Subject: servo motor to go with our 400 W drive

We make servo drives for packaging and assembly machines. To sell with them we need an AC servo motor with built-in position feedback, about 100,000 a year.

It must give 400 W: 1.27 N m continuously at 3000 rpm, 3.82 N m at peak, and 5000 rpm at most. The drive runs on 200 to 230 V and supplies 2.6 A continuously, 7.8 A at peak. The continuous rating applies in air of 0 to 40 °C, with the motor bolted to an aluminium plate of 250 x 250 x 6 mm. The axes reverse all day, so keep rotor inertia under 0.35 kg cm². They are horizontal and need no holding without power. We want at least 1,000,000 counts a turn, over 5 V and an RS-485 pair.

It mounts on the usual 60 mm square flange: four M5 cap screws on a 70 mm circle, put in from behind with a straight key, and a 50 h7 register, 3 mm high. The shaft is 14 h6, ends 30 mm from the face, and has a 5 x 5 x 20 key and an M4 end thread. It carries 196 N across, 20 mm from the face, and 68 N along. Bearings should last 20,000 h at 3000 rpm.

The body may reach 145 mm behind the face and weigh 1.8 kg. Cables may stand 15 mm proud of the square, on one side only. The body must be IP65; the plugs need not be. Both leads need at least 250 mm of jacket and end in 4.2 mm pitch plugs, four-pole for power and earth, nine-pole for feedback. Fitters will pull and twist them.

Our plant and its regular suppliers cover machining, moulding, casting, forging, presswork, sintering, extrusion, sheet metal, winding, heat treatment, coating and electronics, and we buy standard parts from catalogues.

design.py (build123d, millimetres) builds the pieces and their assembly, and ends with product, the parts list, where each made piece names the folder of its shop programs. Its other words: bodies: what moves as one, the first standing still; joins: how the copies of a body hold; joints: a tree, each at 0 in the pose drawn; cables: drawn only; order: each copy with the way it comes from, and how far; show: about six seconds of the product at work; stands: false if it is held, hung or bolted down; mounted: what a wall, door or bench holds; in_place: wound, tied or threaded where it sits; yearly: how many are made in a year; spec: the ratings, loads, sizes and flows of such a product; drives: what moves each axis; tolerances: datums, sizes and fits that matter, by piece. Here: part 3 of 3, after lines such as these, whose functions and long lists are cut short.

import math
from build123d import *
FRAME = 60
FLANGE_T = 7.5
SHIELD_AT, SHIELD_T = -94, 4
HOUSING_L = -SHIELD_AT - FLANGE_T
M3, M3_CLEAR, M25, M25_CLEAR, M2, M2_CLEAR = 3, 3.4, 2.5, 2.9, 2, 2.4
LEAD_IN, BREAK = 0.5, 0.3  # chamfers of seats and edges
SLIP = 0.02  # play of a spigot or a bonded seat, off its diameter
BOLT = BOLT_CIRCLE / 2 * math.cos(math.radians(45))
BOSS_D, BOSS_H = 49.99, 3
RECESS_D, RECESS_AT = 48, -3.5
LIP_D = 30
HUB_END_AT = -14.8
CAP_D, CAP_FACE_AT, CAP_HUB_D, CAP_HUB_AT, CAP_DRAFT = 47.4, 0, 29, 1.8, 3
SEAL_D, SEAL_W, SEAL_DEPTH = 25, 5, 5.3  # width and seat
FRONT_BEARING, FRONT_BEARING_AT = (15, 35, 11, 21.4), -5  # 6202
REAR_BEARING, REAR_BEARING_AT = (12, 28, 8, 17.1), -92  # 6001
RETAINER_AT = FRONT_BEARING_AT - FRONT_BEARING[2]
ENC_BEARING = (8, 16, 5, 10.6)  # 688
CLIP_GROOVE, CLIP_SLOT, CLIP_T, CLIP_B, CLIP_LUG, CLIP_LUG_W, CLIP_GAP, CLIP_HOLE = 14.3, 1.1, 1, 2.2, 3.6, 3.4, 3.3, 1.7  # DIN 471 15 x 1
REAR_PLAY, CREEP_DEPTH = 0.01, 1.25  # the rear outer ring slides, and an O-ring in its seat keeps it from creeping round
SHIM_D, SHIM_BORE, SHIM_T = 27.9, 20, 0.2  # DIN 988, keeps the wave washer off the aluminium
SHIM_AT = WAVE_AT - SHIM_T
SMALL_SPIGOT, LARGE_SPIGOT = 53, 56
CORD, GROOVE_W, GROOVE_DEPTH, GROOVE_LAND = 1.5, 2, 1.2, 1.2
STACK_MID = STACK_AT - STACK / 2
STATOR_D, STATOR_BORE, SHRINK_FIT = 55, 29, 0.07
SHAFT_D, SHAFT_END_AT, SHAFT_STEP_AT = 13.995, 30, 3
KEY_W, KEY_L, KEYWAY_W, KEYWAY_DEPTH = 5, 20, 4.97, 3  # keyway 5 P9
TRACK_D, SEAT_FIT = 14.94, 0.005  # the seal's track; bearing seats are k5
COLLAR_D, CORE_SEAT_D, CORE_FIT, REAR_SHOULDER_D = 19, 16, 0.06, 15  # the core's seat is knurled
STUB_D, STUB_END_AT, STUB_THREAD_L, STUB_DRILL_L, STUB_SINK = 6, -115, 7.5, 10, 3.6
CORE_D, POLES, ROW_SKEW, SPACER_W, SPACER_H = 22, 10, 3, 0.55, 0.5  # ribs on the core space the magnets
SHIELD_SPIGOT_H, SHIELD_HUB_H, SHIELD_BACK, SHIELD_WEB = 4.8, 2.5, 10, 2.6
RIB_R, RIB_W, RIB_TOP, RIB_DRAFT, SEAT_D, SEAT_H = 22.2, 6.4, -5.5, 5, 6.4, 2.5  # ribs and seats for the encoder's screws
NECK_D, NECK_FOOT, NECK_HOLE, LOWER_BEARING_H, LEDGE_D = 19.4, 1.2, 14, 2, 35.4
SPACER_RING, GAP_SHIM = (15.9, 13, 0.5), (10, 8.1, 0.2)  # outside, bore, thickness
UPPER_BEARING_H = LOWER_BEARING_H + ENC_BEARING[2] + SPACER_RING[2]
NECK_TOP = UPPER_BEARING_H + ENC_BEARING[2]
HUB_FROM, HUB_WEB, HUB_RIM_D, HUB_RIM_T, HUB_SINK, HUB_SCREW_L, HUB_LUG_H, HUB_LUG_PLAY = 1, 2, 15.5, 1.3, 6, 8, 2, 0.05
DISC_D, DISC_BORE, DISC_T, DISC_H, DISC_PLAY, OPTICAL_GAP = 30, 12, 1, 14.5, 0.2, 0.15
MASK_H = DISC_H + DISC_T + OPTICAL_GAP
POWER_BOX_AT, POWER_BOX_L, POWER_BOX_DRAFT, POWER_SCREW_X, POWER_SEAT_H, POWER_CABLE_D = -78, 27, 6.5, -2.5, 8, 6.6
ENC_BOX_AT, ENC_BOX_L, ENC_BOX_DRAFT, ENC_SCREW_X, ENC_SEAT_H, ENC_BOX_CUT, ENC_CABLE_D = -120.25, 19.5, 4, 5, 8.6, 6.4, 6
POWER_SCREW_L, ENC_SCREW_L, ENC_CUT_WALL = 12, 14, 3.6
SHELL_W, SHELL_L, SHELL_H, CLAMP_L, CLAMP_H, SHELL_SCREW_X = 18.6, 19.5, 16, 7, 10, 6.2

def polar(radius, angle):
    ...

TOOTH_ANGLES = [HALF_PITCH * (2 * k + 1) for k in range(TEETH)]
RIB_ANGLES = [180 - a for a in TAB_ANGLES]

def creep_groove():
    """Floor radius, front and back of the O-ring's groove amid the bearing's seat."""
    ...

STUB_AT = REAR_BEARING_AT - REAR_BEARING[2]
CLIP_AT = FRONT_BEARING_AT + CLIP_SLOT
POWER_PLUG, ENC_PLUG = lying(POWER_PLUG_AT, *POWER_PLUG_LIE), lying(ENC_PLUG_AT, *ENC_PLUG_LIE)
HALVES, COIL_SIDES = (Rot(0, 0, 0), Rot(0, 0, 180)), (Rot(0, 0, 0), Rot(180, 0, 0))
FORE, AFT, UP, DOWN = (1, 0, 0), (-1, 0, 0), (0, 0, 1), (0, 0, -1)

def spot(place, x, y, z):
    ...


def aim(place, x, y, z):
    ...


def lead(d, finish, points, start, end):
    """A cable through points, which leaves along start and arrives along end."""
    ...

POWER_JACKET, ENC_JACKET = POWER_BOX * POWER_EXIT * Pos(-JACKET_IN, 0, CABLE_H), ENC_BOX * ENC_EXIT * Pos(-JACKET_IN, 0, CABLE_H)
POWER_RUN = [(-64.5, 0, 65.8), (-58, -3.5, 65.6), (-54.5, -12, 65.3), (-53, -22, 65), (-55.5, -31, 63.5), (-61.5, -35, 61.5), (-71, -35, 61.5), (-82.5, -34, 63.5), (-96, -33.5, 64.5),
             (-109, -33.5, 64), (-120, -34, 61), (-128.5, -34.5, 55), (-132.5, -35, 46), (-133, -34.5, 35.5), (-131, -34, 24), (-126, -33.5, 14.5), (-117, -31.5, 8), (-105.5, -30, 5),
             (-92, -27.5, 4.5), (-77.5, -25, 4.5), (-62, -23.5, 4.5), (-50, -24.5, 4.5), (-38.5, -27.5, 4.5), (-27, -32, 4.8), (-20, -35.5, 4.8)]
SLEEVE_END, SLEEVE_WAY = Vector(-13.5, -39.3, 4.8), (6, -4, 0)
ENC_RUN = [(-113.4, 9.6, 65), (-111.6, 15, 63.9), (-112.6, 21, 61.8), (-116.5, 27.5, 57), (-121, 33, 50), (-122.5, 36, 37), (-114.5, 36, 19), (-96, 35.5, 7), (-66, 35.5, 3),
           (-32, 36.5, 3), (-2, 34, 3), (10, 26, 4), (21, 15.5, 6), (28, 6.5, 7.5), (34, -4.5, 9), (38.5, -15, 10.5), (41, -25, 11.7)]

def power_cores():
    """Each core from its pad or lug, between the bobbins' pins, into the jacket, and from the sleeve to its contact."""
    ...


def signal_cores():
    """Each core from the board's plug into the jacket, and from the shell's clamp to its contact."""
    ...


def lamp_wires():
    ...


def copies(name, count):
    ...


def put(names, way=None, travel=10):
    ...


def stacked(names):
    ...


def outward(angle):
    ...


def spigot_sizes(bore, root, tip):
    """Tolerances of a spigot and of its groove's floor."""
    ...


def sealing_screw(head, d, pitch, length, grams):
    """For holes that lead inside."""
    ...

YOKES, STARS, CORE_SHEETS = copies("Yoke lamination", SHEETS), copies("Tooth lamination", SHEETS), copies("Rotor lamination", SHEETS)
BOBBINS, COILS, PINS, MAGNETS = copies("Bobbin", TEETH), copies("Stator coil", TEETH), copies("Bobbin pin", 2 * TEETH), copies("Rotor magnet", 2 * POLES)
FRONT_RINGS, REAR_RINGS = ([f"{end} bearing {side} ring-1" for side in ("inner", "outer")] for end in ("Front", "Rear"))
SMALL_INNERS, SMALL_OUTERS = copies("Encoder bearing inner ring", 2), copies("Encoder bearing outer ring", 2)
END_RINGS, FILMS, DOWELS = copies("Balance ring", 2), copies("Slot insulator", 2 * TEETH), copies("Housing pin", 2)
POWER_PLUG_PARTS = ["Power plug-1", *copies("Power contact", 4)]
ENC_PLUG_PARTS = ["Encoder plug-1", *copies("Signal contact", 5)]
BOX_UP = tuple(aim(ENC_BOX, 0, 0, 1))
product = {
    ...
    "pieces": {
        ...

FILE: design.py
        "Encoder box screw, thread lock": sealing_screw("pan", M25, 0.45, ENC_SCREW_L, 0.7),  # tightened to 0.2 N m
    },
    "bodies": {
        "frame": ["Housing-1"],
        "rotor": ["Shaft-1", "Key-1", "Shaft circlip-1", *CORE_SHEETS, *END_RINGS, *MAGNETS, "Magnet wrap-1", FRONT_RINGS[0], REAR_RINGS[0],
                  "Encoder hub-1", *SMALL_INNERS, "Gap shim-1", "Encoder disc-1", "Hub screw, thread lock-1"],
    },
    "joins": [
        *[[a, b, "glue"] for stack in (YOKES, STARS, CORE_SHEETS) for a, b in zip(stack, stack[1:])],  # the strip is bought coated with bonding varnish; each stack is baked at 200 C under 2 MPa in a jig
        *[[yoke, "Housing-1", "press"] for yoke in YOKES],  # shrunk on, and bonded with retaining compound, which holds when the housing is hot
        *[[star, yoke, "press"] for star, yoke in zip(STARS, YOKES)],
        *[[name, STARS[0], "glue"] for name in BOBBINS],  # the impregnating varnish holds each bobbin to every sheet of its tooth; only the sheet that it seats on is listed
        *[[a, b, "glue"] for a, b in zip(COILS, BOBBINS)],  # wound on, and varnished
        *[[name, BOBBINS[k // 2], "glue"] for k, name in enumerate(FILMS)],
        *[join for k, name in enumerate(PINS) for join in ([BOBBINS[k // 2], name, "overmould"], [name, COILS[k // 2], "solder"], [name, "Connection board-1", "solder"])],
        *[[name, "Shaft-1", "press"] for name in (*CORE_SHEETS, *END_RINGS, FRONT_RINGS[0], REAR_RINGS[0], "Key-1")],  # the key is tight between the flanks of its keyway, not all round
        # One bed of epoxy holds the magnets to every sheet of the core; only its joins to the end rings and the wrap are listed
        *[[name, other, "glue"] for k, name in enumerate(MAGNETS) for other in (END_RINGS[k // POLES], "Magnet wrap-1")],
        *[[name, "Magnet wrap-1", "glue"] for name in END_RINGS],
        ["Oil seal-1", "Seal cap-1", "press"],
        ["Encoder disc-1", "Encoder hub-1", "glue"],
        ["Encoder LED-1", "Encoder body-1", "glue"],
        ["Encoder mask-1", "Encoder body-1", "glue"],
        *[[name, "Encoder body-1", "glue"] for name in SMALL_OUTERS],
        *[[name, "Encoder hub-1", "glue"] for name in SMALL_INNERS],
        *[[name, "Housing-1", "press"] for name in DOWELS],
        ["Warning sign-1", "Housing-1", "glue"],
        ["Photodiode array-1", "Encoder board-1", "solder"],
        ["Encoder controller-1", "Encoder board-1", "solder"],
        ["Line driver-1", "Encoder board-1", "solder"],
        ["Board socket-1", "Encoder board-1", "solder"],
        ["Board plug-1", "Board socket-1", "snap"],
    ],
    "joints": [{"name": "shaft", "type": "hinge", "on": "frame", "moves": "rotor", "at": [0, 0, FRAME / 2], "axis": [1, 0, 0]}],
    "drives": [{"joint": "shaft", "by": ["Stator coil-1", "Rotor magnet-1"], "rated": 1.27, "peak": 3.82, "speed": 30000, "brake": False}],
    # Motor rail: three phases from the drive's 200 to 230 V inverter, 2.6 A rated, 7.8 A peak; power plug, 4 x 0.5 mm2, connection board, coils in star.
    # Earth: power plug, green-yellow core, lug on bare metal of the housing, inside the power box.
    # Encoder rail: 5 V, 0.1 A at most, from the drive; encoder plug, shielded lead, board socket. The position returns on the RS-485 pair, and the board feeds the LED.
    # Fuses and overload trip are at the drive, whose safe torque off cuts the motor rail; the motor has no brake.
    # The cores are soldered or crimped at their ends, and each ferrule is crimped on its jacket; none of this stands under joins
    "cables": [
        lead(POWER_CABLE_D, "black rubber", [POWER_JACKET.position, *POWER_RUN, SLEEVE_END], FORE, SLEEVE_WAY),
        lead(POWER_CABLE_D + 1.2, "black plastic", POWER_RUN[-3:], (11, -4, 0), (7, -3.7, 0)),
        lead(ENC_CABLE_D, "black rubber", [ENC_JACKET.position, *ENC_RUN, spot(ENC_PLUG, 0, 0, -SHELL_L), spot(ENC_PLUG, 0, 0, CLAMP_L - SHELL_L + 1)],
             aim(ENC_JACKET, 1, 0, 0), aim(ENC_PLUG, 0, 0, 1)),
        *power_cores(),
        *signal_cores(),
        *lamp_wires(),
    ],
    "order": [
        {"group": "yoke", "steps": stacked(YOKES)},
        # Each bobbin is moulded over its pins, not pushed onto them
        *[{"group": f"coil {k + 1}", "steps": [put(PINS[2 * k:2 * k + 2]), put(BOBBINS[k], FORE), {"put": [COILS[k]], "in_place": "wound"},
                                               put(FILMS[2 * k], outward(a + 90), 5), put(FILMS[2 * k + 1], outward(a - 90), 5)]} for k, a in enumerate(TOOTH_ANGLES)],
        {"group": "stator", "steps": [
            *stacked(STARS),
            *[put(f"@coil {k + 1}", outward(a), 12) for k, a in enumerate(TOOTH_ANGLES)],
            put("@yoke", FORE, 65),  # at 150 C
            put("Connection board-1", AFT),
        ]},
        {"group": "core", "steps": stacked(CORE_SHEETS)},
        {"group": "front shield", "steps": [
            put("Front flange-1"),
            put("Small O-ring-1", AFT, 12),
            put(FRONT_RINGS, AFT, 14),
            put("Bearing retainer-1", AFT),
            put(copies("Retainer screw, thread lock", 3), AFT, 12),
        ]},
        {"group": "rotor", "steps": [
            put("Shaft-1"),
            put("Balance ring-1", AFT, 100),
            put("@core", AFT, 100),  # the press holds the shaft by its keyway and the core by its ribs
            *[put(name, outward(360 * k / POLES + k // POLES * ROW_SKEW)) for k, name in enumerate(MAGNETS)],
            put("Balance ring-2", AFT, 40),
            {"put": ["Magnet wrap-1"], "in_place": "wound"},
            put(REAR_RINGS, AFT, 26),
            put("@front shield", FORE, 50),  # pressed on by the bearing's inner ring
            put("Shaft circlip-1", FORE, 38),
            put("Cap O-ring-1", FORE, 38),
            put("Seal cap-1", FORE, 38),
            put(copies("Cap screw, thread lock", 3), FORE, 40),
        ]},
        {"group": "rear shield", "steps": [
            put("Rear shield-1"),
            put("Large O-ring-1", FORE),
            put("Small O-ring-2", AFT, 12),
            put("Shim-1", FORE, 14),
            put("Wave washer-1", FORE, 14),
            put("Bearing O-ring-1", FORE),  # greased
        ]},
        {"group": "receiver", "steps": [put("Encoder board-1"), put("Photodiode array-1", FORE), put(["Encoder controller-1"], AFT), put(["Line driver-1"], AFT), put("Board socket-1", AFT)]},
        {"group": "encoder", "steps": [
            put("Encoder body-1"),
            put("Encoder LED-1", FORE, 14),
            put([SMALL_INNERS[0], SMALL_OUTERS[0]], AFT, 18),
            put("Encoder bearing spacer-1", AFT, 14),
            put([SMALL_INNERS[1], SMALL_OUTERS[1]], AFT, 14),
            put("Gap shim-1", AFT),
            put("Encoder hub-1", AFT, 20),  # the inner rings are pushed together with 10 N while their bond sets
            put("Encoder disc-1", AFT),  # its index is set to its angle from the hub's lug, and its track centred to 0.004 as it turns in these bearings
            put("Encoder mask-1", AFT),  # set over the tracks under the same microscope
            put("Encoder spring mount-1", FORE),
            put(copies("Mount screw, thread lock", 2), FORE),
            put("@receiver", AFT),  # shifted in its holes until all six signals are true
            put(copies("Board screw, thread lock", 3), AFT, 12),
        ]},
        {"group": "power box", "steps": [put("Power box-1"), put("Power grommet-1", DOWN, 12), put("Power strain relief-1", DOWN, 12)]},
        {"group": "encoder box", "steps": [put("Encoder box-1"), *[put(name, [-v for v in BOX_UP], 12) for name in ("Encoder grommet-1", "Encoder strain relief-1")]]},
        {"group": "encoder plug", "steps": [put(ENC_PLUG_PARTS), *[put(f"{name}-{k + 1}", aim(ENC_PLUG * half, 0, 1, 0), 12) for name in ("Plug shell", "Shell screw") for k, half in enumerate(HALVES)]]},
        put("Housing-1"),
        put(DOWELS[0], FORE),
        put(DOWELS[1], AFT),
        put("@stator", AFT, 80),  # into the heated housing, on a mandrel that has a blade in one of the yoke's grooves and an eye over the housing's pin
        # Here the power cores come in through the window and are soldered on, with gasket, grommet and ferrule already on the lead; the leads have no steps
        put("@rotor", FORE, 115),
        put("@rear shield", AFT, 25),
        put(copies("Tie screw, thread lock", 4), AFT, 100),
        put("@encoder", AFT, 18),
        put("Hub screw, thread lock-1", AFT, 18),
        put("Board plug-1", UP),  # in the open; its lead is already threaded through gasket and cover
        # Phasing: direct current from U to V locks the rotor, the encoder is turned in its slots to the edge of track U and screwed down, and the controller stores the offset
        put(copies("Encoder screw, thread lock", 2), AFT, 25),
        put("Encoder cover-1", AFT, 35),
        put(copies("Cover screw, thread lock", 4), AFT, 42),
        put("Power box gasket-1", UP),

        put("Earth lug-1", UP),
        put("Earth washer-1", UP),
        put("Earth lock washer-1", UP),
        put("Earth screw-1", UP),
        put("@power box", UP, 15),
        put(copies("Power box screw, thread lock", 2), UP, 20),
        put("Encoder box gasket-1", BOX_UP),
        put("@encoder box", BOX_UP, 15),
        put(copies("Encoder box screw, thread lock", 2), BOX_UP, 20),
        put("Oil seal-1", FORE, 35),  # over a sleeve that covers the keyway
        put("Key-1", UP),
        put("Warning sign-1", UP),
        # Both plugs are on their leads before these are fitted
        put(POWER_PLUG_PARTS, UP, 30),
        put("@encoder plug", UP, 30),
    ],
    "show": [
        {"move": {"shaft": 90}, "seconds": 0.8},
        {"move": {"shaft": 180}, "seconds": 0.8},
        {"move": {"shaft": 1080}, "seconds": 2.4, "steady": True},
        {"move": {"shaft": 0}, "seconds": 2},
    ],
    "tolerances": {
        "Shaft": {"general": "ISO 2768-fH", "datums": [[COLLAR_D / 2 - 1, 0, RETAINER_AT], [FRONT_BEARING[0] / 2, 0, RETAINER_AT + 5]], "features": [
            {"at": [SHAFT_D / 2, 0, KEY_L], "size": "js5", "position": 0.02, "ra": 0.8},
            *[{"at": [side * KEYWAY_W / 2, SHAFT_D / 2 - 1.5, KEY_L], "place": 0.017} for side in (-1, 1)],  # the width between them is gauged to P9
            {"at": [TRACK_D / 2, 0, 0], "size": "h8", "position": 0.02, "ra": 0.4},
            {"at": [CLIP_GROOVE / 2 + 0.2, 0, CLIP_AT], "place": 0.04},
            {"at": [FRONT_BEARING[0] / 2, 0, RETAINER_AT + 5], "size": "js5", "ra": 0.4},
            {"at": [CORE_SEAT_D / 2, 0, STACK_MID], "size": [0, 0.06]},  # over the knurl
            {"at": [REAR_BEARING[0] / 2, 0, STUB_AT + 4], "size": "js5", "position": 0.01, "ra": 0.4},
            {"at": [STUB_D / 2, 0, STUB_END_AT + 4], "size": "js6", "position": 0.01, "ra": 0.8},
            {"at": [STUB_SINK / 2 + 0.3, 0, STUB_END_AT], "place": 0.08}]},
        "Front flange": {"general": "ISO 2768-mK", "datums": [[BOLT, 0.75 * BOLT, -FLANGE_T], [(SMALL_SPIGOT - SLIP) / 2, 0, HUB_END_AT + 2]], "features": [
            *spigot_sizes(SMALL_SPIGOT, -FLANGE_T, HUB_END_AT),
            {"at": [BOLT, 0.75 * BOLT, 0], "place": 0.05},
            {"at": [BOSS_D / 2, 0, BOSS_H / 2], "size": "js6", "position": 0.04, "ra": 1.6},
            {"at": [LIP_D / 2, 0, FRONT_BEARING_AT + 0.6], "size": "H8", "position": 0.03},
            {"at": [LIP_D / 2 + 1, 0, FRONT_BEARING_AT], "place": 0.05},
            {"at": [FRONT_BEARING[1] / 2, 0, RETAINER_AT + 5], "size": "H7", "position": 0.02, "ra": 0.8}]},
        "Seal cap": {"general": "ISO 2768-mK", "datums": [[LIP_D / 2 + 2, 0, RECESS_AT], [(LIP_D - SLIP) / 2, 0, RECESS_AT - BREAK]], "features": [
            {"at": [(LIP_D - SLIP) / 2, 0, RECESS_AT - BREAK], "size": "h8"},
            {"at": [SEAL_D / 2, 0, CAP_HUB_AT - SEAL_W / 2], "size": "H8", "position": 0.06, "ra": 1.6}]},
        "Rear shield": {"general": "ISO 2768-mK", "datums": [[FRAME / 2 - 1.5, 0, 0], [(LARGE_SPIGOT - SLIP) / 2, 0, GROOVE_LAND / 2]], "features": [
            *spigot_sizes(LARGE_SPIGOT, 0, SHIELD_SPIGOT_H),
            *spigot_sizes(SMALL_SPIGOT, -SHIELD_T, -SHIELD_BACK),
            *[{"at": [(REAR_BEARING[1] + REAR_PLAY) / 2, 0, z], "size": "JS6", "position": 0.025, "ra": 0.8} for z in (creep_groove()[1] + 1, creep_groove()[2] - 1)],
            {"at": [creep_groove()[0], 0, creep_groove()[1] - GROOVE_W / 2], "size": "H9"},
            {"at": [SHIM_BORE / 2, 0, SHIM_AT - SHIELD_AT], "place": 0.05},
            *[{"at": [*polar(RIB_R + M3_CLEAR / 2 + 0.5, a), -SHIELD_BACK - SEAT_H], "place": 0.08} for a in RIB_ANGLES]]},
        "Housing": {"general": "ISO 2768-mK", "datums": [[FRAME / 2 - 1, 0, 0], [SMALL_SPIGOT / 2, 0, -5]], "features": [
            {"at": [SMALL_SPIGOT / 2, 0, -5], "size": "H7", "ra": 1.6},
            {"at": [STATOR_D / 2, 0, STACK_MID + FLANGE_T], "size": "H7", "position": 0.03, "ra": 1.6},
            {"at": [LARGE_SPIGOT / 2, 0, 3 - HOUSING_L], "size": "H7", "position": 0.03, "ra": 1.6},
            {"at": [FRAME / 2 - 1, 0, -HOUSING_L], "place": 0.08}]},
        "Encoder cover": {"general": "ISO 2768-mK", "datums": [[FRAME / 2 - 1.5, 0, 0], [SMALL_SPIGOT / 2, 0, -3]], "features": [
            {"at": [SMALL_SPIGOT / 2, 0, -3], "size": "H8", "ra": 1.6}]},
        "Encoder body": {"general": "ISO 2768-fH", "datums": [[NECK_HOLE / 2 + 0.2, 0, LOWER_BEARING_H], [(ENC_BEARING[1] + SLIP) / 2, 0, UPPER_BEARING_H]], "features": [
            {"at": [(ENC_BEARING[1] + SLIP) / 2, 0, UPPER_BEARING_H], "size": "JS7", "ra": 1.6},
            {"at": [LEDGE_D / 2 - 0.8, 0, MASK_H], "place": 0.02}]},
        "Encoder hub": {"general": "ISO 2768-fH", "datums": [[GAP_SHIM[0] / 2 - 0.5, 0, NECK_TOP + GAP_SHIM[2]], [(ENC_BEARING[0] - SLIP) / 2, 0, UPPER_BEARING_H]], "features": [
            {"at": [(ENC_BEARING[0] - SLIP) / 2, 0, UPPER_BEARING_H], "size": "js7", "ra": 1.6},
            {"at": [STUB_D / 2, 0, UPPER_BEARING_H], "size": "H7", "position": 0.02, "ra": 1.6},
            {"at": [HUB_RIM_D / 2 - 0.8, 0, DISC_H], "place": 0.02}]},
    },
    "stands": False,
    "mounted": ["Front flange-1"],
    "spec": {
        "grams": 1600, "volts": 220, "watts": 400, "ip": 65, "rpm": 3000, "celsius": [0, 40], "ambient": 40,  # IP65 holds for the body, not for the plugs
        "mates": [["Front flange-1", "PCD 70"], ["Shaft-1", "M4"]],
        "loads": [
            {"on": "Shaft-1", "newtons": 196, "way": [0, 0, -1], "at": [SHAFT_END_AT - KEY_L / 2, 0, FRAME / 2]},
            {"on": "Shaft-1", "newtons": 68, "way": [-1, 0, 0], "at": [SHAFT_END_AT, 0, FRAME / 2]},
            {"joint": "shaft", "newton_metres": 3.82},
        ],
    },
}
